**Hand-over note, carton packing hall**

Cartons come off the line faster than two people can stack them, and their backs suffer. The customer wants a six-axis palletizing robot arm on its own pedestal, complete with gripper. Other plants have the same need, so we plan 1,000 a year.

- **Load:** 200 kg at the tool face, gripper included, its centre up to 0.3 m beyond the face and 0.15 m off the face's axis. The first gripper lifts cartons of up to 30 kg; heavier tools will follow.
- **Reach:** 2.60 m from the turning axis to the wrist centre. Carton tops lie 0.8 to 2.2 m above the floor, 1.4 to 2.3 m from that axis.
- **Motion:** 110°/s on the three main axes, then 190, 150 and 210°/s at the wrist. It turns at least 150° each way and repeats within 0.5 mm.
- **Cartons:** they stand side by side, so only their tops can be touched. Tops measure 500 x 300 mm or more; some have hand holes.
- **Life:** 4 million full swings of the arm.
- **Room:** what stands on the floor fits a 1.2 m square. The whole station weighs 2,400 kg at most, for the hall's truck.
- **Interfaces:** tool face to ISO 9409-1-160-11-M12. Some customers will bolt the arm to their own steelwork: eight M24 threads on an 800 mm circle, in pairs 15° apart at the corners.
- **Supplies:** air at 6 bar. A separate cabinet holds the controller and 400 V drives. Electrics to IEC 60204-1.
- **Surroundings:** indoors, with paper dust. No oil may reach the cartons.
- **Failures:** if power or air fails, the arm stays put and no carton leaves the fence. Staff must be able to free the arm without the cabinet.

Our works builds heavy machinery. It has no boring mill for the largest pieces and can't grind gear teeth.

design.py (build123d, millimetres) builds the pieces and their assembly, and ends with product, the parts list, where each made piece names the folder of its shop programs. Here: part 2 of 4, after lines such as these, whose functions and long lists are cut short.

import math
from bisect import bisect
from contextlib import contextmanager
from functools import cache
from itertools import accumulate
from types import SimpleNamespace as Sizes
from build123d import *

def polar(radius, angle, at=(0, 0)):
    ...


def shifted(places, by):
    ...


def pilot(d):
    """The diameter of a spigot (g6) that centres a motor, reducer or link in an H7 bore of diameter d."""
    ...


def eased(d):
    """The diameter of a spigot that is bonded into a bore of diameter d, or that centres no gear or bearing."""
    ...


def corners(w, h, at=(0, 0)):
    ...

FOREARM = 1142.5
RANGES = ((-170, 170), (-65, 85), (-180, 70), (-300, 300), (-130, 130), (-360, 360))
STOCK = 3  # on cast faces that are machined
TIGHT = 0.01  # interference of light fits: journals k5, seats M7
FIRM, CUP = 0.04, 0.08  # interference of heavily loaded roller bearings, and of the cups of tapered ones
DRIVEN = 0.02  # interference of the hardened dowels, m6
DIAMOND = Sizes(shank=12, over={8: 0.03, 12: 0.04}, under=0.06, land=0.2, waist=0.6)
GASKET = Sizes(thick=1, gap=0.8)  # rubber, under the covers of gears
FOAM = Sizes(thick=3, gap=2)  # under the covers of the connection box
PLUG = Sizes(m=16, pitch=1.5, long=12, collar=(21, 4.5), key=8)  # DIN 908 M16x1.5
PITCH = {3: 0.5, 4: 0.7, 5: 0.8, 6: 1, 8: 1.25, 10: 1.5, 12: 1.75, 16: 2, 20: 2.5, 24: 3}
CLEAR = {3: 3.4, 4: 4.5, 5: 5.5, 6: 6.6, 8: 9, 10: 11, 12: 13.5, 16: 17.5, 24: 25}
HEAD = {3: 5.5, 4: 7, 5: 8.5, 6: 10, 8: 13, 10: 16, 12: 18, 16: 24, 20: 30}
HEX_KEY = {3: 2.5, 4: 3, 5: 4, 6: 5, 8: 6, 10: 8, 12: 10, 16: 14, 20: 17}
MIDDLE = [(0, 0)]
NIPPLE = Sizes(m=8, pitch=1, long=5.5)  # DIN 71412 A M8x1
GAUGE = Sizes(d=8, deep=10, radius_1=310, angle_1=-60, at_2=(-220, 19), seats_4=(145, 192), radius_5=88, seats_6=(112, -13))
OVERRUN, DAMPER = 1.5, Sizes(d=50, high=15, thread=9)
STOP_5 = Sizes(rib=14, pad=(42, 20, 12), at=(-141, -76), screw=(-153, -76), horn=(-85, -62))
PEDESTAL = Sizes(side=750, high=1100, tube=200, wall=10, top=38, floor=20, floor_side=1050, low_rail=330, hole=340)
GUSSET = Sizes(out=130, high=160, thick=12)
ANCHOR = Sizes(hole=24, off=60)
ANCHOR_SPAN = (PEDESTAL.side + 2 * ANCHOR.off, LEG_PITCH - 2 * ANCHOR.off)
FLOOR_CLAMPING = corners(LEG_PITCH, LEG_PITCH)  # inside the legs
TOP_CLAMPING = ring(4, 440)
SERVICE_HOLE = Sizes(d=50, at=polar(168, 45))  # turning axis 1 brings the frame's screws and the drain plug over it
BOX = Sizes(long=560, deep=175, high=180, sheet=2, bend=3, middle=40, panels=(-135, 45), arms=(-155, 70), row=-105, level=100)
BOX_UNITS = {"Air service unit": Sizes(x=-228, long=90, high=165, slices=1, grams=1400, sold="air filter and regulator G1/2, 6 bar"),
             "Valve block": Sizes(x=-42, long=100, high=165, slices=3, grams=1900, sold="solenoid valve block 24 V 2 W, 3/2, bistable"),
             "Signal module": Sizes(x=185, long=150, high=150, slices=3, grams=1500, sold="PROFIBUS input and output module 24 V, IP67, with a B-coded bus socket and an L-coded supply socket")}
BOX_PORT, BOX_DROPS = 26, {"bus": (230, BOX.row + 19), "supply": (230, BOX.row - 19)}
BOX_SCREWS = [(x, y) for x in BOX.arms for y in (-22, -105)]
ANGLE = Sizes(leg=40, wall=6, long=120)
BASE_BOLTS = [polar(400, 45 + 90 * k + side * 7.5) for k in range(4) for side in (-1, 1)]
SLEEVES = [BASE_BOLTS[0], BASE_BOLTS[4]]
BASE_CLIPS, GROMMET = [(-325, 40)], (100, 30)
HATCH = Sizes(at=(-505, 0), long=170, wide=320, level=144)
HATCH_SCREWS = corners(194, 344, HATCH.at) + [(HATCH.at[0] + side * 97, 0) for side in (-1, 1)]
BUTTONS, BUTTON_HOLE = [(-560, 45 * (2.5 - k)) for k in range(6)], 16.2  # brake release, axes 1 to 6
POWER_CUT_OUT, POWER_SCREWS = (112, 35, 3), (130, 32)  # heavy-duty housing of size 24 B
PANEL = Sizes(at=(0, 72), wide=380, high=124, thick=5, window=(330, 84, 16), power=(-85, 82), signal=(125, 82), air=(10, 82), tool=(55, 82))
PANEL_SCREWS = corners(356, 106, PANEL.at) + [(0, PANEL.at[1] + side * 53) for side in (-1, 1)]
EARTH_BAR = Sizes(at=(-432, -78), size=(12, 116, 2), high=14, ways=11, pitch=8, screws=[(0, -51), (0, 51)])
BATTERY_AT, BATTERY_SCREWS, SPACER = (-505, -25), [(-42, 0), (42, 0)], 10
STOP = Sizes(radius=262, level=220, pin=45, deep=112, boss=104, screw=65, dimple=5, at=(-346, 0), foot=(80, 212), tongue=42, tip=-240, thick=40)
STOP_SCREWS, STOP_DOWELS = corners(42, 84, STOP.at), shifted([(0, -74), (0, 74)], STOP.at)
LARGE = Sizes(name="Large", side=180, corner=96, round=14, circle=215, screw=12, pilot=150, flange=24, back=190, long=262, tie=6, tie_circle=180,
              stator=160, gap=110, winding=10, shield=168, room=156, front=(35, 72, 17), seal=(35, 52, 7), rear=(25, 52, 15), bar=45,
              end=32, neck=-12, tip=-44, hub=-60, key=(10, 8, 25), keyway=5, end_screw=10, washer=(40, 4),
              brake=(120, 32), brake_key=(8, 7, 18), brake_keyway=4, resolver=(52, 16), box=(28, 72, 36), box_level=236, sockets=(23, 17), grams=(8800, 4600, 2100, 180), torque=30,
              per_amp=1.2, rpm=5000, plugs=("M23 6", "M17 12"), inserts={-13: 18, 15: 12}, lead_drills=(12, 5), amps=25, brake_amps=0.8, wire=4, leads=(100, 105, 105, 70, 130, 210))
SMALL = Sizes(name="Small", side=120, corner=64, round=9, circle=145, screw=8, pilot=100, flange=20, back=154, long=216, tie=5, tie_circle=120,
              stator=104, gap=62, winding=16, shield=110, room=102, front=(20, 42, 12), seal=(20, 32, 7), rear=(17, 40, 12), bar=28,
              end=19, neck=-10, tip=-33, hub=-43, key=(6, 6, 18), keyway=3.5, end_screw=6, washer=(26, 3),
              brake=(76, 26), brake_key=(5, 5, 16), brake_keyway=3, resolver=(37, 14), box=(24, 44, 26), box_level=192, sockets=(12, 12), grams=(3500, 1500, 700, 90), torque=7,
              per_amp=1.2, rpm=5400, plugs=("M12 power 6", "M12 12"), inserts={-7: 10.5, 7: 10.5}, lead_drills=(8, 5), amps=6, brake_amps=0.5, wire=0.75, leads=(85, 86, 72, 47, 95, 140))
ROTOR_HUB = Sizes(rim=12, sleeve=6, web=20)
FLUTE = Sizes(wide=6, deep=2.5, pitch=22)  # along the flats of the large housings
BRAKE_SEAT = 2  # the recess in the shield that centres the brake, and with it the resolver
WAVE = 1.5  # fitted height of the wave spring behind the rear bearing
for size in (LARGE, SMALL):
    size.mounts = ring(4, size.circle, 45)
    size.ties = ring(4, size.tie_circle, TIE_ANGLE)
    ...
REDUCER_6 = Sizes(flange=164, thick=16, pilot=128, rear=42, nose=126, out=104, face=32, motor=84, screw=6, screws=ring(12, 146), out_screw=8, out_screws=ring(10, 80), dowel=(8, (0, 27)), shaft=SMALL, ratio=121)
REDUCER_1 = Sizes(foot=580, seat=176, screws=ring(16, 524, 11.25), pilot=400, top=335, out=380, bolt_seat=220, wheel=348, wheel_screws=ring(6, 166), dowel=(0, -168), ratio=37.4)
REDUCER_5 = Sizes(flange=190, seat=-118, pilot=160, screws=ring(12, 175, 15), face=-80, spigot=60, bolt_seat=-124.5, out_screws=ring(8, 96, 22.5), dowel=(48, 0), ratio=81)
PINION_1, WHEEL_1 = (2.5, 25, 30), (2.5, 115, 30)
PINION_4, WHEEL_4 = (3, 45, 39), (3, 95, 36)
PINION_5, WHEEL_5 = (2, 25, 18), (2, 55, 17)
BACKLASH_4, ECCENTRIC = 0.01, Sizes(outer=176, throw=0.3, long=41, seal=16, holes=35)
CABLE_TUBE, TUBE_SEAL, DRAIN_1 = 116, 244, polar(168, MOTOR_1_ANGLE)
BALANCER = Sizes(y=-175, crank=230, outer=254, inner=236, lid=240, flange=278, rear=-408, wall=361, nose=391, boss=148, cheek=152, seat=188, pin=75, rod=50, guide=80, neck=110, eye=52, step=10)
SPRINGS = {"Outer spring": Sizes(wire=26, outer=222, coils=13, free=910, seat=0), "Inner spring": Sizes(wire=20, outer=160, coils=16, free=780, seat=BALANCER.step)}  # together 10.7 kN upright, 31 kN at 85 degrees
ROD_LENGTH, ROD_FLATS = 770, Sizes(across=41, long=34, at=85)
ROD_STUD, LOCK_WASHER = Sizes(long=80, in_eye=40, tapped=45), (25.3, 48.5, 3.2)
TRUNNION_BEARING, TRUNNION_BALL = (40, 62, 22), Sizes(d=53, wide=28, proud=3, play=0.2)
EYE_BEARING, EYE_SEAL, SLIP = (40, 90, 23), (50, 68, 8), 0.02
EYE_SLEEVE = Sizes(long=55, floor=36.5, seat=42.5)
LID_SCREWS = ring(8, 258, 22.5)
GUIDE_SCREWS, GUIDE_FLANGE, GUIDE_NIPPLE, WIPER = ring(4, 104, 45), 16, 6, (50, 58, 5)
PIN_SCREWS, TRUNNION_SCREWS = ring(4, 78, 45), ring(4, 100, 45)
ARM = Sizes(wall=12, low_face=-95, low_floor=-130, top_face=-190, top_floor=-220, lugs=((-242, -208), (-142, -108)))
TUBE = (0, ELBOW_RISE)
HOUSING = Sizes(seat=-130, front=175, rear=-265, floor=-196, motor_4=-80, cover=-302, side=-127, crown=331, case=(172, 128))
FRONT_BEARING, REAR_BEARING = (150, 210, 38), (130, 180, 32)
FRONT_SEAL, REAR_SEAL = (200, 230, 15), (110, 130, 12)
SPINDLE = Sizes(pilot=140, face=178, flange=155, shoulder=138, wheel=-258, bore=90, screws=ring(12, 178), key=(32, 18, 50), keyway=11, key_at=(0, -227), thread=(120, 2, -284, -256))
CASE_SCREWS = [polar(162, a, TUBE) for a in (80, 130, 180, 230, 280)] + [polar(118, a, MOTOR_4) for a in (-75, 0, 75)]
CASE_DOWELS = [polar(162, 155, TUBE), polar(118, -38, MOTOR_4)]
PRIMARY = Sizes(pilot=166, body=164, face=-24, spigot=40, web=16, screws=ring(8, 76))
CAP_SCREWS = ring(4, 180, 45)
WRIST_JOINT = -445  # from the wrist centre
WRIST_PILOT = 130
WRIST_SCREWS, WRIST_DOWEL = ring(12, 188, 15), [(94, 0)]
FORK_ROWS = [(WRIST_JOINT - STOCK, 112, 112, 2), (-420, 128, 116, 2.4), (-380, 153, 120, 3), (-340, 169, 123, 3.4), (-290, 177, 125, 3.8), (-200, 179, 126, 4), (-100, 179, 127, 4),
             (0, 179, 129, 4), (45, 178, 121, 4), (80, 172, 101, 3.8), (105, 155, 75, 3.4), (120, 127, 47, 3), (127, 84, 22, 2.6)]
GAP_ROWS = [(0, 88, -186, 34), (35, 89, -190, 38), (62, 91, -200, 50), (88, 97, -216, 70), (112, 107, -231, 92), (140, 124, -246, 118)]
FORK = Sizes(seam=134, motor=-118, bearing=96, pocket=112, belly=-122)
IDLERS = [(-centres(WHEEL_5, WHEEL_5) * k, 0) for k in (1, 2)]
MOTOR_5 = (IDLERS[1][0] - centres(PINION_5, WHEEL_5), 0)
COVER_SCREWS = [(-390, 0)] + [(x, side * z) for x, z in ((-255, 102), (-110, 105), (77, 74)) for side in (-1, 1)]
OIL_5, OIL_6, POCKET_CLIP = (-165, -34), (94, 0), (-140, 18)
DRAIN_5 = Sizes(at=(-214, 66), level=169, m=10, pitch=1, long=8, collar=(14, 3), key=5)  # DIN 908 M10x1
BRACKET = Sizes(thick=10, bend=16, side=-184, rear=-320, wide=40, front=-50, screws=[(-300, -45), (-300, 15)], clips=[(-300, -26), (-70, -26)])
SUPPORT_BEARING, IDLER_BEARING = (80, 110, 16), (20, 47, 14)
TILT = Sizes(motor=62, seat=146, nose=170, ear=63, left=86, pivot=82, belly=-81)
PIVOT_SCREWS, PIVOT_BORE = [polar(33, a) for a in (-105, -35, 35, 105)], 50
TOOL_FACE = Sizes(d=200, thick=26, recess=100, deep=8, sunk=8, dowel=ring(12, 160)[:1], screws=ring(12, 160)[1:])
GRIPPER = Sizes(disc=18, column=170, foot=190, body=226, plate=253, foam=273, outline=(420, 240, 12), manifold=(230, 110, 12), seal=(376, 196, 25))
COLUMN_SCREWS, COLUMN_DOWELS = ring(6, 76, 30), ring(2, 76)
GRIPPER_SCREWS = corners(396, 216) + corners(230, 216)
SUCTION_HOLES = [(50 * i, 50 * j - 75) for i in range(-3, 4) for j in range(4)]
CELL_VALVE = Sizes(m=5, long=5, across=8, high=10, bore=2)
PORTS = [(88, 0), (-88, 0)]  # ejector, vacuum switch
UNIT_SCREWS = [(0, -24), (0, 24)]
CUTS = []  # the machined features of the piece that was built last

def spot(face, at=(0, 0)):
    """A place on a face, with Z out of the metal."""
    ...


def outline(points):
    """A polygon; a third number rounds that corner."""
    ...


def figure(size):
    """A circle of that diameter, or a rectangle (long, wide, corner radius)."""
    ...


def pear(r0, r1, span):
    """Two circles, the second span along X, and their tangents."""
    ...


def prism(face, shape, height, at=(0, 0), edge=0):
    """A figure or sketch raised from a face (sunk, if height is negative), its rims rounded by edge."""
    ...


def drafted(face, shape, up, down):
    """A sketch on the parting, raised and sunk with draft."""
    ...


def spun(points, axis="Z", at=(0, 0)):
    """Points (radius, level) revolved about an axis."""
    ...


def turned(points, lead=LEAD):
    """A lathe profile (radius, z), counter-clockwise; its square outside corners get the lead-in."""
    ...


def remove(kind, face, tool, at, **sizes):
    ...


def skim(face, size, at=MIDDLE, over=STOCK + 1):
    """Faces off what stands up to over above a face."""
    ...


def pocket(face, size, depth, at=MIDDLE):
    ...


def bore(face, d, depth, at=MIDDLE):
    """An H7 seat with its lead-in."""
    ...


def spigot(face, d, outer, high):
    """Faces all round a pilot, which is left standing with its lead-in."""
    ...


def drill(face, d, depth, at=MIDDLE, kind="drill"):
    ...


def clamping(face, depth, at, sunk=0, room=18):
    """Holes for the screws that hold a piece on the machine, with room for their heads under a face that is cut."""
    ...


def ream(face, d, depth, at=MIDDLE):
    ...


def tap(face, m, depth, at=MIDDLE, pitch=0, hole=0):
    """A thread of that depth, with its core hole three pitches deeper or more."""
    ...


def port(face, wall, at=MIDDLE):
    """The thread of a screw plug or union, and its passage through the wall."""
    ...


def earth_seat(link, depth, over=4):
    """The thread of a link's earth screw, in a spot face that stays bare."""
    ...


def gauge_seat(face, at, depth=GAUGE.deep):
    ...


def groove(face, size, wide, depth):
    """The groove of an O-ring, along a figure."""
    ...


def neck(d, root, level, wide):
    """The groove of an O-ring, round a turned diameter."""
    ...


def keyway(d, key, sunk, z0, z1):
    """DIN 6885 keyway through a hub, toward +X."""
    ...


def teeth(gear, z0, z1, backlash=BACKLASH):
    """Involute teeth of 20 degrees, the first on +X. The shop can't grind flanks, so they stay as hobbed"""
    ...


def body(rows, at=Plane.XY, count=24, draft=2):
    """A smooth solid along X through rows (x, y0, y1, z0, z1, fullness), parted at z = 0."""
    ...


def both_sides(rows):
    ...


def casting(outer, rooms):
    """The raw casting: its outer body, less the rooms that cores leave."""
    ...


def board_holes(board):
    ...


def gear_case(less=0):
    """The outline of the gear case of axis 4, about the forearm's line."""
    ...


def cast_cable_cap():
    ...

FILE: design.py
def make_cable_cap():
    with BuildPart() as part:
        casting(*cast_cable_cap())
        skim(("-Z", 0), 210)
        drill(("-Z", 0), CLEAR[6], 12, CAP_SCREWS)
        skim(("+Z", 8), 14, CAP_SCREWS)
        pocket(("+X", 102), (44, 100, 16), 40, [(0, 23)])  # open to the rim, so that the cap goes on over the harness
    return part.part


@cache
def cast_forearm():
    start, end = SPINDLE.face - STOCK, FOREARM + WRIST_JOINT
    with BuildPart() as outer:
        add(spun([(0, start), (127, start), (125, 205, 40), (76, 350, 300), (72, 470, 900), (80, end - 28), (108, end - 28), (108, end + STOCK), (0, end + STOCK)]))
    return outer.part, [spun([(0, start - 20), (64, start - 20), (64, 212, 4), (96, 226, 6), (63, 345, 200), (60.5, 470), (61, end + 20), (0, end + 20)])]


def make_forearm():
    """Z is its length. It is screwed to the spindle, since the lathe takes 650 mm"""
    end = FOREARM + WRIST_JOINT
    with BuildPart() as part:
        casting(*cast_forearm())
        skim(("+Z", end), 224)
        bore(("+Z", end), WRIST_PILOT, 8)
        skim(("-Z", SPINDLE.face), 260)
        bore(("-Z", SPINDLE.face), SPINDLE.pilot, 8)
        add(spun([(82, end - 29), (112, end - 29), (112, end - 25), (82, end - 25)]), mode=Mode.SUBTRACT)
        tap(("-Z", SPINDLE.face), 12, 23, SPINDLE.screws)
        drill(("+Z", end), CLEAR[12], 26, WRIST_SCREWS)
        ream(("+Z", end), 8, 14, WRIST_DOWEL)
        gauge_seat(("+X", 126), (0, GAUGE.seats_4[1]))
    return part.part


@cache
def wrist_skin():
    return body(both_sides(FORK_ROWS), count=34)


@cache
def cast_fork():
    levels = [(-z, *row) for z, *row in GAP_ROWS[:0:-1]] + GAP_ROWS
    with BuildPart() as outer:
        add(wrist_skin())
        Box(1000, 2 * (FORK.seam + STOCK), 400, mode=Mode.INTERSECT)
        loft([Pos((back + 300) / 2, 0, z) * figure((300 - back, 2 * y, r)) for z, y, back, r in levels], mode=Mode.SUBTRACT)
        add(prism(("-X", WRIST_JOINT), 136, 6 + STOCK))
        add(drafted(("+Z", 0), outline([(-200, -100), (-98, -100), (-112, -64, 6), (-200, -64)]), STOP_5.rib, STOP_5.rib))  # the dampers' rib
    # Room for motor 5 and the cable way in the left cheek
    rooms = [body(both_sides([(-416, 52, 52, 2.2), (-388, 88, 82, 2.8), (-345, 106, 103, 3.2), (-295, 108, 108, 3.5), (-256, 102, 96, 3.5)]), count=10),
             prism(("-X", -400), GROMMET[0] - 8, 75),
             prism(("+Y", FORK.motor + STOCK), (156, 176, 36), 275, MOTOR_5),
             prism(("+Y", FORK.pocket + STOCK), (350, 150, 70), 45, (-95, 0)),
             prism(("-Y", -70), 152, 90),
             prism(("+Y", 70), 96, 60)]
    return outer.part, rooms


def make_fork():
    with BuildPart() as part:
        casting(*cast_fork())
        left, right, root = ("+Y", FORK.seam), ("-Y", -FORK.seam), ("-X", WRIST_JOINT)
        for side in (right, left):
            skim(side, (560, 260, 20), [(-145, 0)])
            tap(side, 6, 12, COVER_SCREWS)
        pocket(right, REDUCER_5.flange + 2, FORK.seam + REDUCER_5.seat)
        bore(("-Y", REDUCER_5.seat), REDUCER_5.pilot, 31)
        tap(("-Y", REDUCER_5.seat), 8, 16, REDUCER_5.screws)
        bore(right, 16, 6, IDLERS)
        tap(("-Y", 6 - FORK.seam), 6, 14, IDLERS)
        pocket(right, 60, 20, [MOTOR_5])
        skim(("+Y", FORK.pocket), 130)
        bore(("+Y", FORK.pocket), SUPPORT_BEARING[1] - TIGHT, SUPPORT_BEARING[2])
        tap(("+Y", FORK.pocket + STOCK), 8, 13, [POCKET_CLIP])
        earth_seat("forearm", 12)
        gauge_seat(left, (GAUGE.radius_5, 0), 47)
        drill(("+Z", STOP_5.rib), CLEAR[6], 2 * STOP_5.rib, [STOP_5.screw], "jig")
        skim(("+Y", FORK.motor), (124, 124, 11), [MOTOR_5])
        bore(("+Y", FORK.motor), SMALL.pilot, 6, [MOTOR_5])
        tap(right, 8, 23, shifted(SMALL.mounts, MOTOR_5))
        skim(("-X", WRIST_JOINT - 6), 240)
        spigot(root, pilot(WRIST_PILOT), 240, 6)
        bore(("-X", WRIST_JOINT - 6), *GROMMET)
        tap(root, 12, 24, WRIST_SCREWS)
        ream(root, 8, 14, WRIST_DOWEL)
        skim(("-Z", FORK.belly), (46, 220, 12), [(BRACKET.screws[0][0], 0)], over=6)
        tap(("-Z", FORK.belly), 8, 20, BRACKET.screws)
    return part.part


@cache
def cast_wrist_cover():
    with BuildPart() as outer:
        add(wrist_skin())
        add(prism(("+Y", FORK.seam - 2), (900, 400, 10), 60, (-150, 0)), mode=Mode.INTERSECT)
    with BuildPart() as room:
        rows = ((FORK.seam - 3, 99, 72), (144, 96, 68), (163, 74, 54), (171, 46, 14))
        loft([spot(("+Y", y)) * Rot(0, 0, 180) * pear(nose, tail, 288) for y, nose, tail in rows], ruled=True)
        add(spun([(0, 164), (14, 164), (15, 174), (0, 174)], "Y", OIL_5), mode=Mode.SUBTRACT)
    return outer.part, [room.part]


def make_wrist_cover():
    with BuildPart() as part:
        casting(*cast_wrist_cover())
        skim(("-Y", FORK.seam + GASKET.gap), (560, 260, 20), [(-145, 0)])
        drill(("-Y", FORK.seam + GASKET.gap), CLEAR[6], 8, COVER_SCREWS)
        skim(("+Y", FORK.seam + 6), HEAD[6] + 1, COVER_SCREWS, over=30)
        skim(("+Y", 176), 26, [OIL_5], over=5)
        port(("+Y", 176), 12, [OIL_5])
        skim(("+Y", DRAIN_5.level), 16, [DRAIN_5.at], over=8)
        tap(("+Y", DRAIN_5.level), DRAIN_5.m, DRAIN_5.long + 2, [DRAIN_5.at], DRAIN_5.pitch, 20)
    return part.part


@cache
def cast_tilt_housing():
    back, front = TILT.motor - STOCK, TILT.seat + STOCK
    with BuildPart() as outer:
        loft([spot(("+X", back)) * figure((TILT.nose, 160, 48)), spot(("+X", 100)) * figure((TILT.nose, TILT.nose, 78)), spot(("+X", front)) * figure((TILT.nose, TILT.nose, 84))])
        ear = pear(66, 42, 54)
        add(prism(("+Y", TILT.ear), ear, 20))
        add(prism(("+Y", TILT.ear + 10), 104, TILT.left + STOCK - TILT.ear - 10))
        add(prism(("-Y", -TILT.ear), ear, 20))
        # Horns, whose backs lie flat on the dampers
        end = RANGES[4][1] + OVERRUN
        root, tip = (polar(far, 180 - end, polar(STOP_5.rib + STOP_5.pad[2], 90 - end)) for far in (60, 150))
        horn = [root, (*tip, 3), (134, tip[1], 6), (TILT.seat - 2, root[1])]
        add(prism(("-Y", STOP_5.horn[1]), outline([(x, -z, *r) for x, z, *r in horn] + horn[::-1]), STOP_5.horn[1] - STOP_5.horn[0]))
    rooms = [spun([(0, 50), (24, 50), (24, 80), (60, 80, 8), (60, 160), (0, 160)], "X")]
    return outer.part, rooms


def make_tilt_housing():
    with BuildPart() as part:
        casting(*cast_tilt_housing())
        seat, motor, left, right = ("+X", TILT.seat), ("-X", TILT.motor), ("+Y", TILT.left), ("-Y", REDUCER_5.face)
        skim(seat, 184)
        bore(seat, REDUCER_6.pilot, 28)
        tap(seat, 6, 16, REDUCER_6.screws)
        skim(motor, (124, 170, 11))
        bore(motor, SMALL.pilot, 6)
        tap(motor, 8, 18, SMALL.mounts)
        skim(right, 130, over=7)
        bore(right, REDUCER_5.spigot, 18)
        tap(right, 10, 20, REDUCER_5.out_screws)
        ream(right, 8, 13, [REDUCER_5.dowel])
        skim(left, 110)
        gauge_seat(left, (GAUGE.radius_5, 0))
        gauge_seat(("+Z", TILT.nose / 2), (GAUGE.seats_6[0], 0))
        bore(left, SUPPORT_BEARING[0], TILT.left - TILT.pivot)
        pocket(left, (112, 46, 23), 24, [(-33, 0)])  # cable way
        tap(("+Y", TILT.pivot), 6, 13, PIVOT_SCREWS)
        skim(("-Z", TILT.belly), 24, [OIL_6], over=5)
        port(("-Z", TILT.belly), 26, [OIL_6])
    return part.part


# ---------------------------------------------------------------- motors
def octagon(m, less=0, corner=()):
    """The section of a motor: a square with its corners cut off for the mounting screws."""
    flat = m.side / 2 - less
    edge = (m.corner - less) * math.sqrt(2) - flat
    side = [(flat, -edge), (flat, edge)]
    return [(x * c - y * s, x * s + y * c, *corner) for c, s in ((1, 0), (0, 1), (-1, 0), (0, -1)) for x, y in side]


def housing_section(m):
    """The extruded profile: the octagon, fluted on the large motors."""
    flat, (first, last), half = m.side / 2, octagon(m)[:2], FLUTE.wide / 2
    flute = [(flat, -half), (flat - FLUTE.deep, 1 - half), (flat - FLUTE.deep, half - 1), (flat, half)]
    side = [first, *(p for k in (-1, 0, 1) if m is LARGE for p in shifted(flute, (0, k * FLUTE.pitch))), last]
    return [(x * c - y * s, x * s + y * c) for c, s in ((1, 0), (0, 1), (-1, 0), (0, -1)) for x, y in side]


def make_motor_flange(m):
    """The short spigot toward the stator is a sliding fit, which the four screws draw home."""
    with BuildPart() as part:
        with BuildSketch(Plane.XY.offset(-4)):
            RectangleRounded(m.side, m.side, m.round)
        extrude(amount=m.flange + 7)
        spigot(("+Z", m.flange), pilot(m.stator), 1.4 * m.side, 3)
        bore(("+Z", m.flange + 3), m.front[1] - TIGHT, m.front[2])
        pocket(("+Z", m.flange + 3 - m.front[2]), m.seal[1] - 3, m.flange + 7 - m.front[2])
        spigot(("-Z", 0), pilot(m.pilot), 1.4 * m.side, 4)
        bore(("-Z", -4), m.seal[1], m.seal[2])
        drill(("-Z", 0), CLEAR[m.screw], m.flange, m.mounts)
        drill(("-Z", 0), CLEAR[m.tie], m.flange, m.ties)
        pocket(("-Z", 0), HEAD[m.tie] + 1, 8, m.ties)
    return part.part


def make_motor_housing(m):
    with BuildPart() as part:
        with BuildSketch(Plane.XY.offset(m.flange)):
            Polygon(*housing_section(m), align=None)
            Circle(m.stator / 2 - 2, mode=Mode.SUBTRACT)
        extrude(amount=m.back - m.flange)
        bore(("-Z", m.flange), m.stator, m.stack[1] - m.flange)
        bore(("+Z", m.back), m.shield, m.back - m.shield_from)
        for face in (("-Z", m.flange), ("+Z", m.back)):
            tap(face, m.tie, 19, m.ties)
    return part.part


def make_motor_shield(m):
    rim, lip, seat, floor = pilot(m.shield) / 2, eased(m.room) / 2, (m.rear[1] - TIGHT) / 2, m.shield_from + m.rear[2] + WAVE
    with BuildPart() as part:
        turned([(seat, m.shield_from), (rim, m.shield_from), (rim, m.back), (lip, m.back), (lip, m.brake_from + BRAKE_SEAT), (m.brake[0] / 2, m.brake_from + BRAKE_SEAT),
                (m.brake[0] / 2, m.brake_from), (seat - 4, m.brake_from), (seat - 4, floor), (seat, floor)])
        tap(("+Z", m.brake_from), 4, 11, m.brake_screws)
        for d, at in zip(m.lead_drills, m.lead_holes):
            drill(("+Z", m.brake_from + BRAKE_SEAT), d, m.brake_from + BRAKE_SEAT - m.shield_from, [at])
    return part.part


@cache
def cast_motor_cover(name):
    m = {"Large": LARGE, "Small": SMALL}[name]
    with BuildPart() as outer:
        loft([Pos(0, 0, m.back - 2) * outline(octagon(m, corner=(12,))), Pos(0, 0, m.long) * outline(octagon(m, 2.5, corner=(12,)))])
        fillet(outer.edges().group_by(Axis.Z)[-1], 8)
    with BuildPart() as room:
        add(spun([(0, m.back - 3), (m.room / 2 - 1, m.back - 3), (m.room / 2 - 3, m.long - 5, 4), (0, m.long - 5)]))
        add([spun([(0, m.earth_level - 1), (5, m.earth_level - 1), (6, m.long), (0, m.long)], at=p) for p in m.earths], mode=Mode.SUBTRACT)
    return outer.part, [room.part]


def make_motor_cover(m):
    with BuildPart() as part:
        casting(*cast_motor_cover(m.name))
        skim(("-Z", m.back), 1.2 * m.side)
        bore(("-Z", m.back), m.room, 4 + BRAKE_SEAT)
        skim(("-Z", m.earth_level), 12, m.earths, over=2)
        tap(("-Z", m.earth_level), 4, 8.5, m.earths)
        drill(("-Z", m.back), CLEAR[m.tie], m.long - m.back - 17, m.ties)
        skim(("+Z", m.long - 18), 2 * HEAD[m.tie], m.ties, over=19)
        side = ("+X", m.box_face)
        skim(side, (m.box[1] + 4, m.box[2] + 10, 6), [(0, m.box_level + 3)])
        for y, d in m.inserts.items():
            drill(side, d, 17, [(y, m.box_level)])
        tap(side, 4, 9, m.box_screws)
    return part.part


def key_place(m):
    """The floor of the keyway in a shaft end."""
    return ("+X", m.end / 2 - m.keyway), (0, (m.neck + m.tip) / 2)


def brake_key_place(m):
    return ("+X", m.rear[0] / 2 - 1 - m.brake_keyway), (0, m.brake_from + 13)


def make_motor_shaft(m):
    steps = [(m.end, m.tip), (m.front[0] + TIGHT, m.neck), (m.front[0] + 5, m.flange + 3), (m.bar, m.flange + 9), (m.rear[0] + 6, m.shield_from - 6),
             (m.rear[0] + TIGHT, m.shield_from), (m.rear[0] - 2, m.brake_from + 2), (12, m.brake_to + 1), (0, m.brake_to + m.resolver[1] + 1)]
    with BuildPart() as part:
        turned([(0, m.tip), *[(d / 2, z) for (d, z0), (_, z1) in zip(steps, steps[1:]) for z in (z0, z1)], (0, steps[-1][1])])
        pocket(("+X", m.end / 2), (m.key[0], m.key[2], m.key[0] / 2), m.keyway, [key_place(m)[1]])
        pocket(("+X", m.rear[0] / 2 - 1), (m.brake_key[0], m.brake_key[2], m.brake_key[0] / 2), m.brake_keyway, [brake_key_place(m)[1]])
        tap(("-Z", m.tip), m.end_screw, 2.5 * m.end_screw)
    return part.part


# ---------------------------------------------------------------- gears, shafts and pins
def make_pinion(gear, m):
    """A gear for the keyed shaft end of that size."""
    tip, wide, hub, recess = gear[0] * (gear[1] / 2 + 1), gear[2], m.end / 2 + 9, m.washer[0] / 2 + 1
    with BuildPart() as part:
        turned([(recess, m.hub), (tip, m.hub), (tip, m.hub + wide), (hub, m.hub + wide), (hub, m.neck), (m.end / 2, m.neck), (m.end / 2, m.tip - 1), (recess, m.tip - 1)])
        keyway(m.end, m.key, m.keyway, m.tip - 1, m.neck)
        teeth(gear, m.hub, m.hub + wide)
    return part.part


def make_end_washer(m):
    with BuildPart() as part:
        with BuildSketch():
            Circle(m.washer[0] / 2)
            Circle(CLEAR[m.end_screw] / 2, mode=Mode.SUBTRACT)
        extrude(amount=m.washer[1])
    return part.part


def make_centre_wheel():
    tip = WHEEL_1[0] * (WHEEL_1[1] / 2 + 1)
    with BuildPart() as part:
        turned([(70, 0), (tip, 0), (tip, WHEEL_1[2]), (122, WHEEL_1[2]), (116, 12), (70, 12)])
        drill(("+Z", 12), CLEAR[8], 12, REDUCER_1.wheel_screws)
        teeth(WHEEL_1, 0, WHEEL_1[2])
    return part.part


def make_bolted_pinion():
    tip, seat, face = PINION_4[0] * (PINION_4[1] / 2 + 1), PRIMARY.spigot / 2, PRIMARY.face
    back, floor = face - PINION_4[2], face - PRIMARY.web
    with BuildPart() as part:
        turned([(49, back), (tip, back), (tip, face), (seat, face), (seat, floor), (49, floor)])
        drill(("+Z", face), CLEAR[10], PRIMARY.web, PRIMARY.screws)
        teeth(PINION_4, back, face, BACKLASH_4)
    return part.part


def make_spindle_wheel():
    tip, seat, rim = WHEEL_4[0] * (WHEEL_4[1] / 2 + 1), REAR_BEARING[0] / 2, SPINDLE.wheel + WHEEL_4[2]
    with BuildPart() as part:
        turned([(seat, SPINDLE.wheel), (tip, SPINDLE.wheel), (tip, rim), (90, rim), (90, HOUSING.floor - 2), (72.5, HOUSING.floor - 2), (72.5, HOUSING.floor), (seat, HOUSING.floor)])
        keyway(REAR_BEARING[0], SPINDLE.key, SPINDLE.keyway, SPINDLE.wheel, HOUSING.floor)
        teeth(WHEEL_4, SPINDLE.wheel, rim, BACKLASH_4)
    return part.part


def make_eccentric_ring():
    """With the gears in mesh, a pin spanner turns it from the motor's side; then the reducer's screws are tightened, and a set screw locks the ring to the reducer"""
    e = ECCENTRIC
    outer, inner = pilot(e.outer) / 2, PRIMARY.pilot / 2 - 1
    with BuildPart() as part:
        turned([(inner, 0), (outer, 0), (outer, e.long), (inner, e.long)])
        neck(e.outer, e.outer - 3, e.seal, 3)
        bore(("-Z", 0), PRIMARY.pilot, e.long + 0.5, [(0, e.throw)])
        for look, side in (("+Y", 1), ("-Y", -1)):
            drill((look, side * outer), 5, 7, [(0, e.holes)])
        tap(("+X", outer), 5, 7.5, [(0, e.holes)])
    return part.part


def make_idler():
    tip, seat = WHEEL_5[0] * (WHEEL_5[1] / 2 + 1), (IDLER_BEARING[1] - TIGHT) / 2
    with BuildPart() as part:
        turned([(seat - 3, 10), (tip, 10), (tip, 27), (seat, 27), (seat, 13), (seat - 3, 13)])
        teeth(WHEEL_5, 10, 27)
    return part.part


def make_idler_axle():
    """Its collar keeps the idler on its bearing."""
    seat = (IDLER_BEARING[0] + TIGHT) / 2
    with BuildPart() as part:
        turned([(3.3, -5.5), (7.99, -5.5), (7.99, 0), (13, 0), (13, 4), (24, 4), (24, 9.5), (13, 9.5), (13, 13), (seat, 13), (seat, 26.5), (3.3, 26.5)])
    return part.part


def make_spindle():
    steps = [(REAR_SEAL[0], HOUSING.cover - 2), SPINDLE.thread[::2], (REAR_BEARING[0] + TIGHT, -252), (134, -158), (FRONT_BEARING[0] + FIRM, 96), (159, SPINDLE.shoulder),
             (FRONT_SEAL[0], SPINDLE.flange), (pilot(SPINDLE.pilot), SPINDLE.face), (0, SPINDLE.face + 6)]
    with BuildPart() as part:
        turned([(SPINDLE.bore / 2, steps[0][1]), *[(d / 2, z) for (d, z0), (_, z1) in zip(steps, steps[1:]) for z in (z0, z1)], (SPINDLE.bore / 2, steps[-1][1])], 1)
        drill(("+Z", SPINDLE.face), CLEAR[12], SPINDLE.face - SPINDLE.flange, SPINDLE.screws)
        pocket(("+X", REAR_BEARING[0] / 2), (SPINDLE.key[0], SPINDLE.key[2] + 7, 3.5), SPINDLE.keyway, [SPINDLE.key_at])
    return part.part


def make_wrist_pivot():
    seat, long = (SUPPORT_BEARING[0] + TIGHT) / 2, FORK.pocket - TILT.pivot
    with BuildPart() as part:
        turned([(PIVOT_BORE / 2, 0), (seat, 0), (seat, long + 0.5), (44, long + 0.5), (44, long + 4), (PIVOT_BORE / 2, long + 4)], 1)
        drill(("+Z", long + 4), CLEAR[6], long + 4, PIVOT_SCREWS)
        pocket(("+Z", long + 4), 11, 8, PIVOT_SCREWS)
    return part.part


def make_tool_flange():
    rim, pilot, recess, floor, back = TOOL_FACE.d / 2, REDUCER_6.out / 2, TOOL_FACE.recess / 2, -TOOL_FACE.deep, -TOOL_FACE.thick
    with BuildPart() as part:
        turned([(pilot, back), (rim, back), (rim, 0), (recess, 0), (recess, floor), (16, floor), (16, back + 4), (pilot, back + 4)], 1)
        drill(("+Z", floor), CLEAR[8], 14, REDUCER_6.out_screws)
        pocket(("+Z", floor), 15, TOOL_FACE.sunk, REDUCER_6.out_screws)
        tap(("+Z", 0), 12, TOOL_FACE.thick + 4, TOOL_FACE.screws)
        ream(("+Z", 0), 12, 14, TOOL_FACE.dowel)
        ream(("+Z", floor), REDUCER_6.dowel[0], 15, [REDUCER_6.dowel[1]])
        gauge_seat(("+X", rim), (0, GAUGE.seats_6[1]), 8)
    return part.part


def make_cable_tube():
    """It guards the harness, and is the inner wall of the oil room of axis 1."""
    with BuildPart() as part:
        turned([(GROMMET[0] / 2, 230), (eased(CABLE_TUBE) / 2, 230), (eased(CABLE_TUBE) / 2, 397), (GROMMET[0] / 2, 397)], 2)
    return part.part


def make_stop_pin():
    """It meets the stop block half a degree beyond each end of the range, and bears the drive's 40 kN. In a crash it folds at 130 kN, with 215 MPa at the mouth of its seat,
    takes up 11 kJ, and is renewed with the frame lifted. A set screw in its dimple keeps it in."""
    r = pilot(STOP.pin) / 2
    with BuildPart() as part:
        turned([(0, -120), (r, -120), (r, STOP.deep - 1), (0, STOP.deep - 1)], 1)
        pocket(("+X", STOP.pin / 2), 11, STOP.dimple, [(0, STOP.screw)])
    return part.part


def make_crush_cup(cup):
    """Its open end stands on the casting, and the damper on its cap."""
    r, hole, floor = DAMPER.d / 2, CLEAR[10] / 2, cup.high - cup.cap
    with BuildPart() as part:
        turned([(r - cup.wall, 0), (r, 0), (r, cup.high), (hole, cup.high), (hole, floor), (r - cup.wall, floor)])
    return part.part


def make_stop_block():
    """The two dowels carry the load at which the pin folds."""
    rear, front, wide, tongue = STOP.at[0] - STOP.foot[0] / 2, STOP.at[0] + STOP.foot[0] / 2 + 6, STOP.foot[1] / 2, STOP.tongue / 2
    half = [(rear, -wide, 10), (front, -wide, 10), (front, -tongue, 25), (STOP.tip, -tongue, 6)]
    with BuildPart() as part:
        extrude(outline(half + [(x, -y, r) for x, y, r in half[::-1]]), STOP.thick)
        drill(("+Z", STOP.thick), CLEAR[16], STOP.thick, STOP_SCREWS)
        ream(("+Z", STOP.thick), 20, STOP.thick + 1, STOP_DOWELS)
        gauge_seat(("+Z", STOP.thick), (-GAUGE.radius_1, 0), STOP.thick + 1)
    return part.part


def make_guide_sleeve():
    with BuildPart() as part:
        turned([(13, -6), (19.94, -6), (19.94, 12), (13, 12)], 1)
    return part.part


def make_flanged_pin(steps, flange, holes):
    """A pivot pin of the balancer; steps are (diameter, length from the flange)."""
    starts = [0, *(long for _, long in steps)]
    shank = [(d / 2, -z) for (d, z1), z0 in zip(steps, starts) for z in (z0, z1)][::-1]
    with BuildPart() as part:
        turned([(0, -starts[-1]), *shank, (flange / 2, 0), (flange / 2, 10), (0, 10)], 1)
        drill(("+Z", 10), CLEAR[8], 10, holes)
    return part.part

def make_trunnion_pin():
    """The bearing's ball slides on its journal (g6) and stops at its shoulder; the can has 0.4 of float between the two."""
    shoulder = BALANCER.seat - BALANCER.boss - TRUNNION_BALL.proud - TRUNNION_BALL.play
    return make_flanged_pin([(eased(BALANCER.pin), shoulder), (TRUNNION_BEARING[0] - SLIP, shoulder + TRUNNION_BALL.wide - 0.5)], 118, TRUNNION_SCREWS)


def make_eye_shaft():
    """It slides in (g6), and the sleeve clamps the bearing's inner ring against its shoulder."""
    shoulder = BALANCER.y - EYE_BEARING[2] / 2 - ARM.lugs[0][0]
    tip = shoulder + EYE_BEARING[2] + EYE_SLEEVE.floor - 1
    with BuildPart() as part:
        add(make_flanged_pin([(EYE_SEAL[0] - SLIP, shoulder), (EYE_BEARING[0] - SLIP, tip)], 98, PIN_SCREWS))
        tap(("-Z", -tip), 12, 21)
        tap(("+Z", 10), NIPPLE.m, 8, MIDDLE, NIPPLE.pitch, shoulder + 10)
        drill(("+Y", EYE_SEAL[0] / 2), 3, EYE_SEAL[0] / 2, [(0, 3.5 - shoulder)])  # grease way
    return part.part


def make_eye_sleeve():
    s, outer, inner = EYE_SLEEVE, (EYE_SEAL[0] - SLIP) / 2, EYE_BEARING[0] / 2
    with BuildPart() as part:
        turned([(inner, 0), (outer, 0), (outer, s.long), (11, s.long), (11, s.seat), (CLEAR[12] / 2, s.seat), (CLEAR[12] / 2, s.floor), (inner, s.floor)], 1)
    return part.part


# ---------------------------------------------------------------- balancer
@cache
def cast_balancer_can():
    b, r = BALANCER, BALANCER.outer / 2
    with BuildPart() as outer:
        add(spun([(0, b.rear - STOCK), (b.flange / 2, b.rear - STOCK), (b.flange / 2, b.rear + 30, 6), (r, b.rear + 48, 10), (r, b.wall + 20, 22), (70, b.wall + 22, 4), (68, b.nose + STOCK), (0, b.nose + STOCK)], "X"))
        add(spun([(0, -b.boss - STOCK), (46, -b.boss - STOCK), (52, 0), (46, b.boss + STOCK), (0, b.boss + STOCK)], "Y"))
    return outer.part, [spun([(0, b.rear - 20), (b.inner / 2, b.rear - 20), (b.inner / 2, b.wall, 2), (37, b.wall), (37, b.nose + 20), (0, b.nose + 20)], "X")]


def make_balancer_can():
    b = BALANCER
    with BuildPart() as part:
        casting(*cast_balancer_can())
        skim(("-X", b.rear), b.flange + 12)
        bore(("-X", b.rear), b.lid, 5)
        tap(("-X", b.rear), 10, 19, LID_SCREWS)
        skim(("+X", b.nose), 146)
        bore(("+X", b.nose), b.guide, 31)
        tap(("+X", b.nose), 8, 16, GUIDE_SCREWS)
        for way, side in (("+Y", 1), ("-Y", -1)):
            skim((way, side * b.boss), 104)
            bore((way, side * b.boss), TRUNNION_BEARING[1] - FIRM, TRUNNION_BEARING[2])
            pocket((way, side * (b.boss - TRUNNION_BEARING[2])), 52, TRUNNION_BALL.proud + 0.5)
    return part.part


def make_balancer_lid():
    seat, rim = eased(BALANCER.lid) / 2, BALANCER.flange / 2
    with BuildPart() as part:
        turned([(0, -4), (seat, -4), (seat, 0), (rim, 0), (rim, 10), (0, 10)], 1)
        drill(("+Z", 10), CLEAR[10], 10, LID_SCREWS)
        port(("+Z", 10), 14)  # for the breather, or the jack screw that takes the springs' force off the eye
    return part.part


def make_spring(s):
    return make_ring(s.outer - 2 * s.wire, s.outer, 0, SPRING_LENGTH - 2 * s.seat)


def spring_pilots():
    """The radii that centre the springs at both ends; the outer one then stays 7 from the can's cast wall, and the piston 14."""
    return [s.outer / 2 - s.wire - 0.5 for s in SPRINGS.values()]


def make_piston():
    (outer, inner), step, rod = spring_pilots(), BALANCER.step, BALANCER.rod / 2 + 0.05
    with BuildPart() as part:
        turned([(12.5, -24), (104, -24), (104, -step), (outer, -step), (outer, 0), (inner, 0), (inner, step), (rod, step), (rod, 0), (12.5, 0)], 1)
    return part.part


def make_spring_seat():
    """The rod guide centres it on the can's front wall."""
    (outer, inner), step, hole = spring_pilots(), BALANCER.step, BALANCER.guide / 2 + 0.1
    with BuildPart() as part:
        turned([(hole, 0), (outer, 0), (outer, step), (inner, step), (inner, 2 * step), (hole, 2 * step)], 1)
    return part.part


def make_pull_rod():
    """It is held by its flats, which never reach the guide in use, while eye and piston bolt are tightened to 600 N m: 120 kN of preload against 31 kN of pull."""
    with BuildPart() as part:
        Cylinder(BALANCER.rod / 2, ROD_LENGTH, align=(Align.CENTER, Align.CENTER, Align.MIN))
        tap(("-Z", 0), 24, ROD_STUD.tapped)
        tap(("+Z", ROD_LENGTH), 24, ROD_STUD.tapped)
        for look, side in (("+X", 1), ("-X", -1)):
            skim((look, side * ROD_FLATS.across / 2), (60, ROD_FLATS.long, 8), [(0, ROD_FLATS.at)], over=5)
    return part.part


def make_rod_guide():
    hole, seat, top, wiper = BALANCER.rod / 2 + 0.04, eased(BALANCER.guide) / 2, GUIDE_FLANGE, WIPER[1] / 2
    with BuildPart() as part:
        turned([(hole, -110), (32, -110), (32, -58), (seat, -50), (seat, 0), (62, 0), (62, top), (wiper, top), (wiper, top - WIPER[2]), (hole, top - WIPER[2])], 1)
        drill(("+Z", top), CLEAR[8], top, GUIDE_SCREWS)
        tap(("+Y", 62), NIPPLE.m, 8, [(0, GUIDE_NIPPLE)], NIPPLE.pitch, 39)
    return part.part


@cache
def cast_rod_eye():
    half = BALANCER.eye / 2 + 2
    with BuildPart() as outer:
        add(spun([(0, -half), (58, -half, 4), (60, 0), (58, half, 4), (0, half)]))
        add(spun([(0, -BALANCER.neck - 2), (26, -BALANCER.neck - 2), (26, -40), (0, -40)], "X"))
    return outer.part, [prism(("+Z", -45), 62, 90)]


def make_rod_eye():
    half = BALANCER.eye / 2
    with BuildPart() as part:
        casting(*cast_rod_eye())
        skim(("+Z", half + 0.5), 124)
        bore(("+Z", half + 0.5), EYE_BEARING[1] - TIGHT, half + 12)
        bore(("+Z", -11.5), EYE_SEAL[1], half - 9)
        skim(("-Z", -half - 0.5), 124)
        skim(("-X", -BALANCER.neck), 60)
        tap(("-X", -BALANCER.neck), 24, ROD_STUD.tapped)
    return part.part


def make_eye_cover():
    with BuildPart() as part:
        turned([(34, 11.5), (42.6, 11.5), (42.6, 15.5), (45.02, 15.5), (45.02, 26.5), (34, 26.5)])
    return part.part


# ---------------------------------------------------------------- pedestal, box and plates
def make_floor_plate():
    with BuildPart() as part:
        with BuildSketch():
            RectangleRounded(PEDESTAL.floor_side, PEDESTAL.floor_side, 40)
            Circle(PEDESTAL.hole / 2, mode=Mode.SUBTRACT)
            with Locations(*corners(*ANCHOR_SPAN), *corners(*ANCHOR_SPAN[::-1])):
                Circle(ANCHOR.hole / 2, mode=Mode.SUBTRACT)
        extrude(amount=PEDESTAL.floor)
        clamping(("+Z", PEDESTAL.floor), PEDESTAL.floor, FLOOR_CLAMPING)
    return part.part


def make_top_plate():
    """It shuts the base from below. Face, sleeve seats and threads are cut once the pedestal is welded and stress-relieved."""
    top = ("+Z", 0)
    with BuildPart() as part:
        with BuildSketch():
            RectangleRounded(PEDESTAL.side, PEDESTAL.side, 20)
            with Locations(SERVICE_HOLE.at):
                Circle(SERVICE_HOLE.d / 2, mode=Mode.SUBTRACT)
        extrude(amount=-PEDESTAL.top)
        clamping(("+Z", 2), PEDESTAL.top + 2, TOP_CLAMPING, 8)
        skim(top, (770, 770, 20), over=2)
        bore(top, 40, 6, SLEEVES)
        tap(top, 24, PEDESTAL.top + 6, BASE_BOLTS)
    return part.part


def make_tube(long):
    """Square tube along Z, with a vent for welding."""
    with BuildPart() as part:
        with BuildSketch():
            RectangleRounded(PEDESTAL.tube, PEDESTAL.tube, 2 * PEDESTAL.wall)
            offset(amount=-PEDESTAL.wall, mode=Mode.SUBTRACT)
        extrude(amount=long)
        drill(("-X", -PEDESTAL.tube / 2), 6, PEDESTAL.wall, [(0, 100)], "jig")
    return part.part


def make_gusset():
    with BuildPart() as part:
        with BuildSketch():
            Polygon((0, 0), (GUSSET.out, 0), (GUSSET.out, 15), (15, GUSSET.high), (0, GUSSET.high), align=None)
        extrude(amount=GUSSET.thick)
    return part.part


def make_box_arm():
    with BuildPart() as part:
        with BuildSketch():
            Polygon((0, 0), (ANGLE.leg, 0), (ANGLE.leg, ANGLE.wall), (ANGLE.wall, ANGLE.wall), (ANGLE.wall, ANGLE.leg), (0, ANGLE.leg), align=None)
        extrude(amount=ANGLE.long)
        tap(("-Y", 0), 6, 9, [(ANGLE.leg / 2, -y) for _, y in BOX_SCREWS[:2]])
    return part.part


def box_holes():
    """Diameter and place of each hole in the floor of the equipment box."""
    return [(CLEAR[6], p) for p in BOX_SCREWS] + [(CLEAR[5], p) for u in BOX_UNITS.values() for p in shifted(UNIT_SCREWS, (u.x, BOX.row))] + [(BOX_PORT, p) for p in BOX_DROPS.values()]


def make_box_shell():
    t, r = BOX.sheet, BOX.bend
    with BuildPart() as part:
        with BuildSketch(Plane.YZ):
            add(outline([(-BOX.deep, 0), (0, 0, r + t), (0, BOX.high, r + t), (-BOX.deep, BOX.high), (-BOX.deep, BOX.high - t), (-t, BOX.high - t, r), (-t, t, r), (-BOX.deep, t)]))
        extrude(amount=BOX.long / 2, both=True)
        for d, p in box_holes():
            with Locations(p):
                Cylinder(d / 2, 3 * t, mode=Mode.SUBTRACT)
        with Locations(*[spot(("+Y", 0), (u.x, BOX.level)) for u in BOX_UNITS.values()]):
            Cylinder(BOX_PORT / 2, 3 * t, mode=Mode.SUBTRACT)
    return part.part


def make_box_panel(ported):
    deep, high = BOX.deep - BOX.sheet, BOX.high - 2 * BOX.sheet
    with BuildPart() as part:
        with BuildSketch():
            add(outline([(-deep, 0), (0, 0, 5), (0, high, 5), (-deep, high)]))
            if ported:
                with Locations((BOX.row + BOX.sheet, BOX.level - BOX.sheet)):
                    Circle(BOX_PORT / 2, mode=Mode.SUBTRACT)
        extrude(amount=BOX.sheet)
    return part.part


def bracket_leg(foot):
    """The outline of the hose bracket's side leg, from the level of its foot."""
    b = BRACKET
    return [(b.rear + b.wide, foot), (b.rear + b.wide, -62, 25), (b.front, -42, 12), (b.front, 12, 12), (b.rear, 12, 12), (b.rear, foot)]


def make_hose_bracket():
    b, under = BRACKET, FORK.belly - BRACKET.thick
    with BuildPart() as part:
        with BuildSketch(Plane.YZ.offset(b.rear)):
            add(outline([(35, under), (35, FORK.belly), (b.side, FORK.belly, b.bend), (b.side, 20), (b.side - b.thick, 20), (b.side - b.thick, under, b.bend + b.thick)]))
        extrude(amount=b.front - b.rear)
        add(prism(("-Y", 40), outline(bracket_leg(under - 1)), 240), mode=Mode.INTERSECT)
        with Locations(*[(*p, FORK.belly) for p in b.screws]):
            Hole(CLEAR[8] / 2, b.thick)
        tap(("-Y", b.side - b.thick), 8, b.thick + 3, b.clips)
    return part.part


def make_hatch_cover():
    with BuildPart() as part:
        with BuildSketch():
            with Locations(HATCH.at):
                RectangleRounded(HATCH.long + 46, HATCH.wide + 46, 14)
            with Locations(*HATCH_SCREWS):
                Circle(CLEAR[6] / 2, mode=Mode.SUBTRACT)
            with Locations(*BUTTONS):
                Circle(BUTTON_HOLE / 2, mode=Mode.SUBTRACT)
        extrude(amount=PANEL.thick)
    return part.part


def make_connector_plate():
    face = ("+Z", PANEL.thick)
    with BuildPart() as part:
        with BuildSketch():
            with Locations(PANEL.at):
                RectangleRounded(PANEL.wide, PANEL.high, 8)
            with Locations(*PANEL_SCREWS):
                Circle(CLEAR[6] / 2, mode=Mode.SUBTRACT)
            with Locations(PANEL.power):
                RectangleRounded(*POWER_CUT_OUT, mode=Mode.SUBTRACT)
            with Locations(PANEL.signal):
                Circle(10, mode=Mode.SUBTRACT)
        extrude(amount=PANEL.thick)
        tap(face, 4, 7, corners(*POWER_SCREWS, PANEL.power))
        tap(face, 3, 7, corners(20, 20, PANEL.signal))
        port(face, PANEL.thick, [PANEL.air, PANEL.tool])
    return part.part


# ---------------------------------------------------------------- gaskets
def make_gasket(outer, inner, holes, d, thick):
    with BuildPart() as part:
        with BuildSketch():
            add(outer)
            add(inner, mode=Mode.SUBTRACT)
            with Locations(*holes):
                Circle(d / 2, mode=Mode.SUBTRACT)
        extrude(amount=thick)
    return part.part


def make_hatch_gasket():
    return make_gasket(Pos(*HATCH.at) * figure((HATCH.long + 46, HATCH.wide + 46, 14)), Pos(*HATCH.at) * figure((HATCH.long, HATCH.wide, 20)), HATCH_SCREWS, CLEAR[6], FOAM.thick)


def make_panel_gasket():
    return make_gasket(Pos(*PANEL.at) * figure((PANEL.wide, PANEL.high, 8)), Pos(*PANEL.at) * figure(PANEL.window), PANEL_SCREWS, CLEAR[6], FOAM.thick)


def make_gear_gasket():
    return make_gasket(Pos(*TUBE) * gear_case(1), Pos(*TUBE) * gear_case(20), CASE_SCREWS + CASE_DOWELS, CLEAR[8], GASKET.thick)


def make_wrist_gasket():
    """Its outline is the seam between fork and cover."""
    seam = (wrist_skin() & Box(1000, 2 * FORK.seam, 400, mode=Mode.PRIVATE)).faces().sort_by(Axis.Y)[-1].outer_wire()
    rim = [(p.X, p.Z) for p in seam.positions([k / 90 for k in range(90)])]
    return make_gasket(outline(rim), Rot(0, 0, 180) * pear(98, 71, 288), COVER_SCREWS, CLEAR[6], GASKET.thick)


# ---------------------------------------------------------------- gripper
def make_gripper_disc():
    top = ("+Z", GRIPPER.disc)
    with BuildPart() as part:
        turned([(20, -5), (eased(TOOL_FACE.recess) / 2, -5), (eased(TOOL_FACE.recess) / 2, 0), (97, 0), (97, GRIPPER.disc), (20, GRIPPER.disc)], 1)
        drill(top, CLEAR[12], GRIPPER.disc, TOOL_FACE.screws[::2])
        pocket(top, 20, 8, TOOL_FACE.screws[::2])
        ream(top, 12, GRIPPER.disc, TOOL_FACE.dowel)
        ream(top, 8, 13, COLUMN_DOWELS)
        drill(("-Z", -5), CLEAR[8], GRIPPER.disc + 5, COLUMN_SCREWS)
        pocket(("-Z", -5), 15, 9, COLUMN_SCREWS)
    return part.part


def make_gripper_column():
    with BuildPart() as part:
        turned([(25, GRIPPER.disc), (54, GRIPPER.disc), (54, GRIPPER.column), (25, GRIPPER.column)], 1)
        for face in (("-Z", GRIPPER.disc), ("+Z", GRIPPER.column)):
            tap(face, 8, 20, COLUMN_SCREWS)
            ream(face, 8, 14, COLUMN_DOWELS)
    return part.part


def make_gripper_manifold():
    face = ("-Z", GRIPPER.column)
    with BuildPart() as part:
        with BuildSketch(Plane.XY.offset(GRIPPER.column)):
            RectangleRounded(*GRIPPER.manifold)
        extrude(amount=GRIPPER.foot - GRIPPER.column)
        drill(face, CLEAR[8], 20, COLUMN_SCREWS + PORTS)
        ream(face, 8, 21, COLUMN_DOWELS)
        tap(face, 5, 12, [p for at in PORTS for p in shifted(UNIT_SCREWS, at)])
        for side in (face, ("+Z", GRIPPER.foot)):
            pocket(side, 16, 1.6, PORTS)
    return part.part


def make_gripper_body():
    under = ("+Z", GRIPPER.body)
    with BuildPart() as part:
        with BuildSketch(Plane.XY.offset(GRIPPER.foot)):
            RectangleRounded(*GRIPPER.outline)
        extrude(amount=GRIPPER.body - GRIPPER.foot)
        pocket(under, (366, 186, 20), 22)  # vacuum chamber
        groove(under, GRIPPER.seal, 4, 2.3)
        drill(("+Z", GRIPPER.body - 22), CLEAR[8], 14, COLUMN_SCREWS + PORTS)
        drill(under, CLEAR[8], GRIPPER.body - GRIPPER.foot, GRIPPER_SCREWS)
        ream(("-Z", GRIPPER.foot), 8, 8, COLUMN_DOWELS)
    return part.part


def make_suction_plate():
    with BuildPart() as part:
        with BuildSketch(Plane.XY.offset(GRIPPER.body)):
            RectangleRounded(*GRIPPER.outline)
        extrude(amount=GRIPPER.plate - GRIPPER.body)
        tap(("-Z", GRIPPER.body), CELL_VALVE.m, CELL_VALVE.long + 2, SUCTION_HOLES, hole=GRIPPER.plate - GRIPPER.body + 0.5)
        tap(("-Z", GRIPPER.body), 8, 17, GRIPPER_SCREWS)
    return part.part


def make_foam_pad():
    with BuildPart() as part:
        with BuildSketch():
            RectangleRounded(*GRIPPER.outline)
            with Locations(*SUCTION_HOLES):
                Circle(16, mode=Mode.SUBTRACT)
        extrude(amount=GRIPPER.foam - GRIPPER.plate)
    return part.part


def make_board(board):
    with BuildPart() as part:
        with BuildSketch():
            Rectangle(board.long, board.wide)
            with Locations(*board_holes(board)):
                Circle(1.6, mode=Mode.SUBTRACT)
        extrude(amount=1.6)
    return part.part


# ---------------------------------------------------------------- bought parts
def make_round(points):
    with BuildPart() as part:
        revolve(Plane.XZ * outline(points), Axis.Z)
    return part.part


def make_ring(inner, outer, z0, z1):
    return make_round([(inner / 2, z0), (outer / 2, z0), (outer / 2, z1), (inner / 2, z1)])


def shank(m, long):
    return [(0, -long), (m / 2 - 0.5, -long), (m / 2, 0.5 - long), (m / 2, 0)]


def make_screw(m, long):
    with BuildPart() as part:
        add(spun([*shank(m, long), (HEAD[m] / 2, 0), (HEAD[m] / 2, 0.9 * m), (HEAD[m] / 2 - 0.1 * m, m), (0, m)]))
        with BuildSketch(Plane.XY.offset(m)):
            RegularPolygon(HEX_KEY[m] / 2, 6, major_radius=False)
        extrude(amount=-0.55 * m, mode=Mode.SUBTRACT)
    return part.part


def make_hexagon(m, long, across, high, pitch=0, hole=0):
    """A hexagon bolt, union or spacer."""
    with BuildPart() as part:
        add(spun([*shank(m, long), (0, 0)]))
        with BuildSketch():
            RegularPolygon(across / 2, 6, major_radius=False)
        extrude(amount=high)
        if hole:
            Hole(hole / 2)
        CUTS.append(Sizes(kind="male", face=("+Z", 0), at=MIDDLE, m=m, thread=long, pitch=pitch or PITCH[m]))
    return part.part


def make_plug(plug=PLUG):
    """Its sealing ring is drawn as part of the collar"""
    d, high = plug.collar
    with BuildPart() as part:
        add(spun([*shank(plug.m, plug.long), (d / 2, 0), (d / 2, high), (0, high)]))
        with BuildSketch(Plane.XY.offset(high)):
            RegularPolygon(plug.key / 2, 6, major_radius=False)
        extrude(amount=0.5 - plug.key, mode=Mode.SUBTRACT)
        CUTS.append(Sizes(kind="male", face=("+Z", 0), at=MIDDLE, m=plug.m, thread=plug.long, pitch=plug.pitch))
    return part.part


def make_stud(m, long, key=0):
    """A threaded rod or, with a hexagon socket, a set screw."""
    with BuildPart() as part:
        add(spun([*shank(m, long), (0, 0)]))
        if key:
            with BuildSketch():
                RegularPolygon(key / 2, 6, major_radius=False)
            extrude(amount=-0.8 * key, mode=Mode.SUBTRACT)
        CUTS.append(Sizes(kind="male", face=("+Z", 0), at=MIDDLE, m=m, thread=long, pitch=PITCH[m]))
    return part.part


def make_dowel(d, long):
    lead, r = d / 10, (d + DRIVEN * (d >= 20)) / 2
    return make_round([(0, 0), (r - lead, 0), (r, lead), (r, long - lead), (r - lead, long), (0, long)])


def make_diamond_pin(d, long):
    """Its lands look along Y."""
    lead, r, shank, head = d / 10, d / 2, (d + DIAMOND.over[d]) / 2, (d - DIAMOND.under) / 2
    relief = [(DIAMOND.land * r, -r), (d, -r), (d, r), (DIAMOND.land * r, r), (DIAMOND.waist * r, 0)]
    with BuildPart() as part:
        add(spun([(0, 0), (shank - lead, 0), (shank, lead), (shank, DIAMOND.shank), (head, DIAMOND.shank), (head, long - lead), (head - lead, long), (0, long)]))
        with PolarLocations(0, 2):
            add(prism(("+Z", DIAMOND.shank), outline(relief), long), mode=Mode.SUBTRACT)
    return part.part


def make_nipple():
    with BuildPart() as part:
        add(make_hexagon(NIPPLE.m, NIPPLE.long, 9, 3, NIPPLE.pitch))
        add(spun([(0, 3), (2.4, 3), (2.4, 5.5), (3.25, 7), (2, 9.5), (0, 9.5)]))
    return part.part


def make_buffer():
    """Polyurethane on a steel foot with a tapped insert."""
    with BuildPart() as part:
        add(spun([(0, 0), (DAMPER.d / 2, 0), (DAMPER.d / 2, DAMPER.high, 3), (0, DAMPER.high)]))
        remove("tap", ("-Z", 0), prism(("+Z", 0), 10, -DAMPER.thread - 2.5), MIDDLE, m=10, thread=DAMPER.thread + 2.5, pitch=PITCH[10])
    return part.part


def make_damper_pad(tapped):
    """One screw holds both pads: its head is sunk in the first, and it ends in the insert of the second."""
    (long, wide, high), at = STOP_5.pad, [(STOP_5.screw[0] - STOP_5.at[0], 0)]
    with BuildPart() as part:
        add(prism(("+Z", 0), (long, wide, 4), high))
        if tapped:
            tap(("-Z", 0), 6, high, at)
        else:
            drill(("+Z", high), CLEAR[6], high, at)
            pocket(("+Z", high), 11, high - 3, at)
    return part.part


def make_button():
    """The plunger lies sunk in its collar."""
    with BuildPart() as part:
        add(spun([*shank(16, 24), (11, 0), (11, 8, 1), (8, 8), (8, 3), (7, 3), (7, 4, 0.5), (0, 4)]))
        CUTS.append(Sizes(kind="male", face=("+Z", 0), at=MIDDLE, m=16, thread=24, pitch=1))
    return part.part


def make_button_nut():
    with BuildPart() as part:
        with BuildSketch():
            RegularPolygon(9.5, 6, major_radius=False)
        extrude(amount=3)
        tap(("+Z", 3), 16, 3, pitch=1)
    return part.part


def make_spacer():
    with BuildPart() as part:
        add(make_hexagon(3, 6, 5.5, SPACER))
        tap(("+Z", SPACER), 3, 6)
    return part.part


def make_bearing_ring(size, outer):
    d, outside, wide = size
    split = d + 0.32 * (outside - d)
    return make_ring(split + 0.6, outside, 0, wide) if outer else make_ring(d, split, 0, wide)


def make_ball_ring(outer):
    """A ring of the trunnions' spherical plain bearing."""
    (d, outside, wide), ball = TRUNNION_BEARING, TRUNNION_BALL
    with BuildPart() as part:
        add(make_ring(d, outside, 0, wide) if outer else make_ring(d, outside, -ball.proud, wide + ball.proud))
        with Locations((0, 0, wide / 2)):
            Sphere(ball.d / 2 + 0.05 * outer, mode=Mode.SUBTRACT if outer else Mode.INTERSECT)
    return part.part


def make_earth_bar():
    bar = EARTH_BAR
    with BuildPart() as part:
        add(prism(("+Z", 0), bar.size, bar.high))
        with Locations((0, 0, bar.high + 1.5)), GridLocations(0, bar.pitch, 1, bar.ways):
            Cylinder(3, 3)
        drill(("+Z", bar.high), CLEAR[6], bar.high, bar.screws)
    return part.part


def make_lip_seal(size):
    inner, outer, wide = size[0] / 2, size[1] / 2, size[2]
    return make_round([(inner + 1, 0), (outer, 0), (outer, wide), (outer - 1.5, wide), (outer - 1.5, 2), (inner + 2.5, 2), (inner + 2.5, wide - 1), (inner, wide - 1), (inner, wide / 2)])


def make_o_ring(inner, cord):
    with BuildPart() as part:
        Torus((inner + cord) / 2, cord / 2)
    return part.part


def make_chamber_seal():
    """An O-ring as it lies in its groove."""
    path = figure(GRIPPER.seal).outer_wire()
    with BuildPart() as part:
        with BuildSketch(Plane(path @ 0, z_dir=path % 0)):
            Circle(1.5)
        sweep(path=path)
    return part.part


def make_key(key, form="A"):
    with BuildPart() as part:
        with BuildSketch():
            if form == "A":
                SlotOverall(key[2], key[0], rotation=90)
            else:
                Rectangle(key[0], key[2])
        extrude(amount=key[1])
    return part.part


def make_lock_nut():
    with BuildPart() as part:
        add(make_ring(120, 155, -26, 0))
        with PolarLocations(77.5, 4):
            Box(10, 12, 60, mode=Mode.SUBTRACT)
    return part.part


def make_stator(m):
    stack, gap, (z0, z1) = eased(m.stator) / 2, m.gap / 2, m.stack
    front, rear = z0 - m.winding, z1 + m.winding
    return make_round([(gap + 3, front, 4), (stack - 5, front, 4), (stack - 5, z0), (stack, z0), (stack, z1), (stack - 5, z1), (stack - 5, rear, 2), (gap + 3, rear, 4), (gap + 3, z1), (gap, z1), (gap, z0), (gap + 3, z0)])


def make_rotor(m):
    (z0, z1), outer = m.stack, m.gap - 2
    with BuildPart() as part:
        add(make_ring(m.bar + 0.05, outer, z0, z1))
        if m is LARGE:
            deep = (z1 - z0 - ROTOR_HUB.web) / 2
            for z in (z0, z1 - deep):
                add(make_ring(m.bar + 2 * ROTOR_HUB.sleeve, outer - 2 * ROTOR_HUB.rim, z, z + deep), mode=Mode.SUBTRACT)
    return part.part


def make_brake_magnet(m):
    r, hub, z0, z1, seat = (m.brake[0] - SLIP) / 2, m.rear[0] / 2 + 7, m.brake_from, m.brake_to, m.resolver[0] / 2
    with BuildPart() as part:
        add(spun([(hub, z0), (r, z0), (r, z1), (seat + 3, z1), (seat + 3, z1 + 8), (seat, z1 + 8), (seat, z1 + 1), (hub, z1 + 1), (hub, z0 + 8.2), (r - 11, z0 + 8.2), (r - 11, z0 + 3.8), (hub, z0 + 3.8)]))
        drill(("+Z", z1), CLEAR[4], m.brake[1], m.brake_screws)
    return part.part


def make_brake_disc(m):
    r, seat, z0 = m.brake[0] / 2 - 12, m.rear[0] / 2 - 1.015, m.brake_from
    with BuildPart() as part:
        add(spun([(seat, z0 + 2), (seat + 7, z0 + 2), (seat + 7, z0 + 4), (r, z0 + 4), (r, z0 + 8), (seat + 7, z0 + 8), (seat + 7, z0 + 22), (seat, z0 + 22)]))
        keyway(m.rear[0] - 2, m.brake_key, m.brake_keyway, z0 + 2, z0 + 22)
    return part.part


def socket_mouths(m):
    """Face and place of a motor's power socket and of its resolver socket."""
    if m is LARGE:
        return [(("+X", m.box_face + m.box[0]), (y, m.box_level)) for y in m.inserts]
    return [(("-Z", m.box_level - m.box[2] / 2), (m.box_face + 14, y)) for y in (-10, 10)]


def make_socket_box(m):
    with BuildPart() as part:
        add(prism(("+X", m.box_face), (m.box[1], m.box[2], 3), m.box[0], (0, m.box_level)))
        add([prism(("+X", m.box_face), d - 0.5, -3, (y, m.box_level)) for y, d in m.inserts.items()])
        drill(("+X", m.box_face + m.box[0]), CLEAR[4], m.box[0], m.box_screws)
        for (face, at), d in zip(socket_mouths(m), m.sockets):
            pocket(face, d, 10, [at])
            add(prism(face, d - 3, -10, at))
    return part.part


def ring_groove(r, z):
    """Room for an O-ring of 3 mm in a pilot."""
    return [(r, z - 2), (r - 2.3, z - 2), (r - 2.3, z + 2), (r, z + 2)]
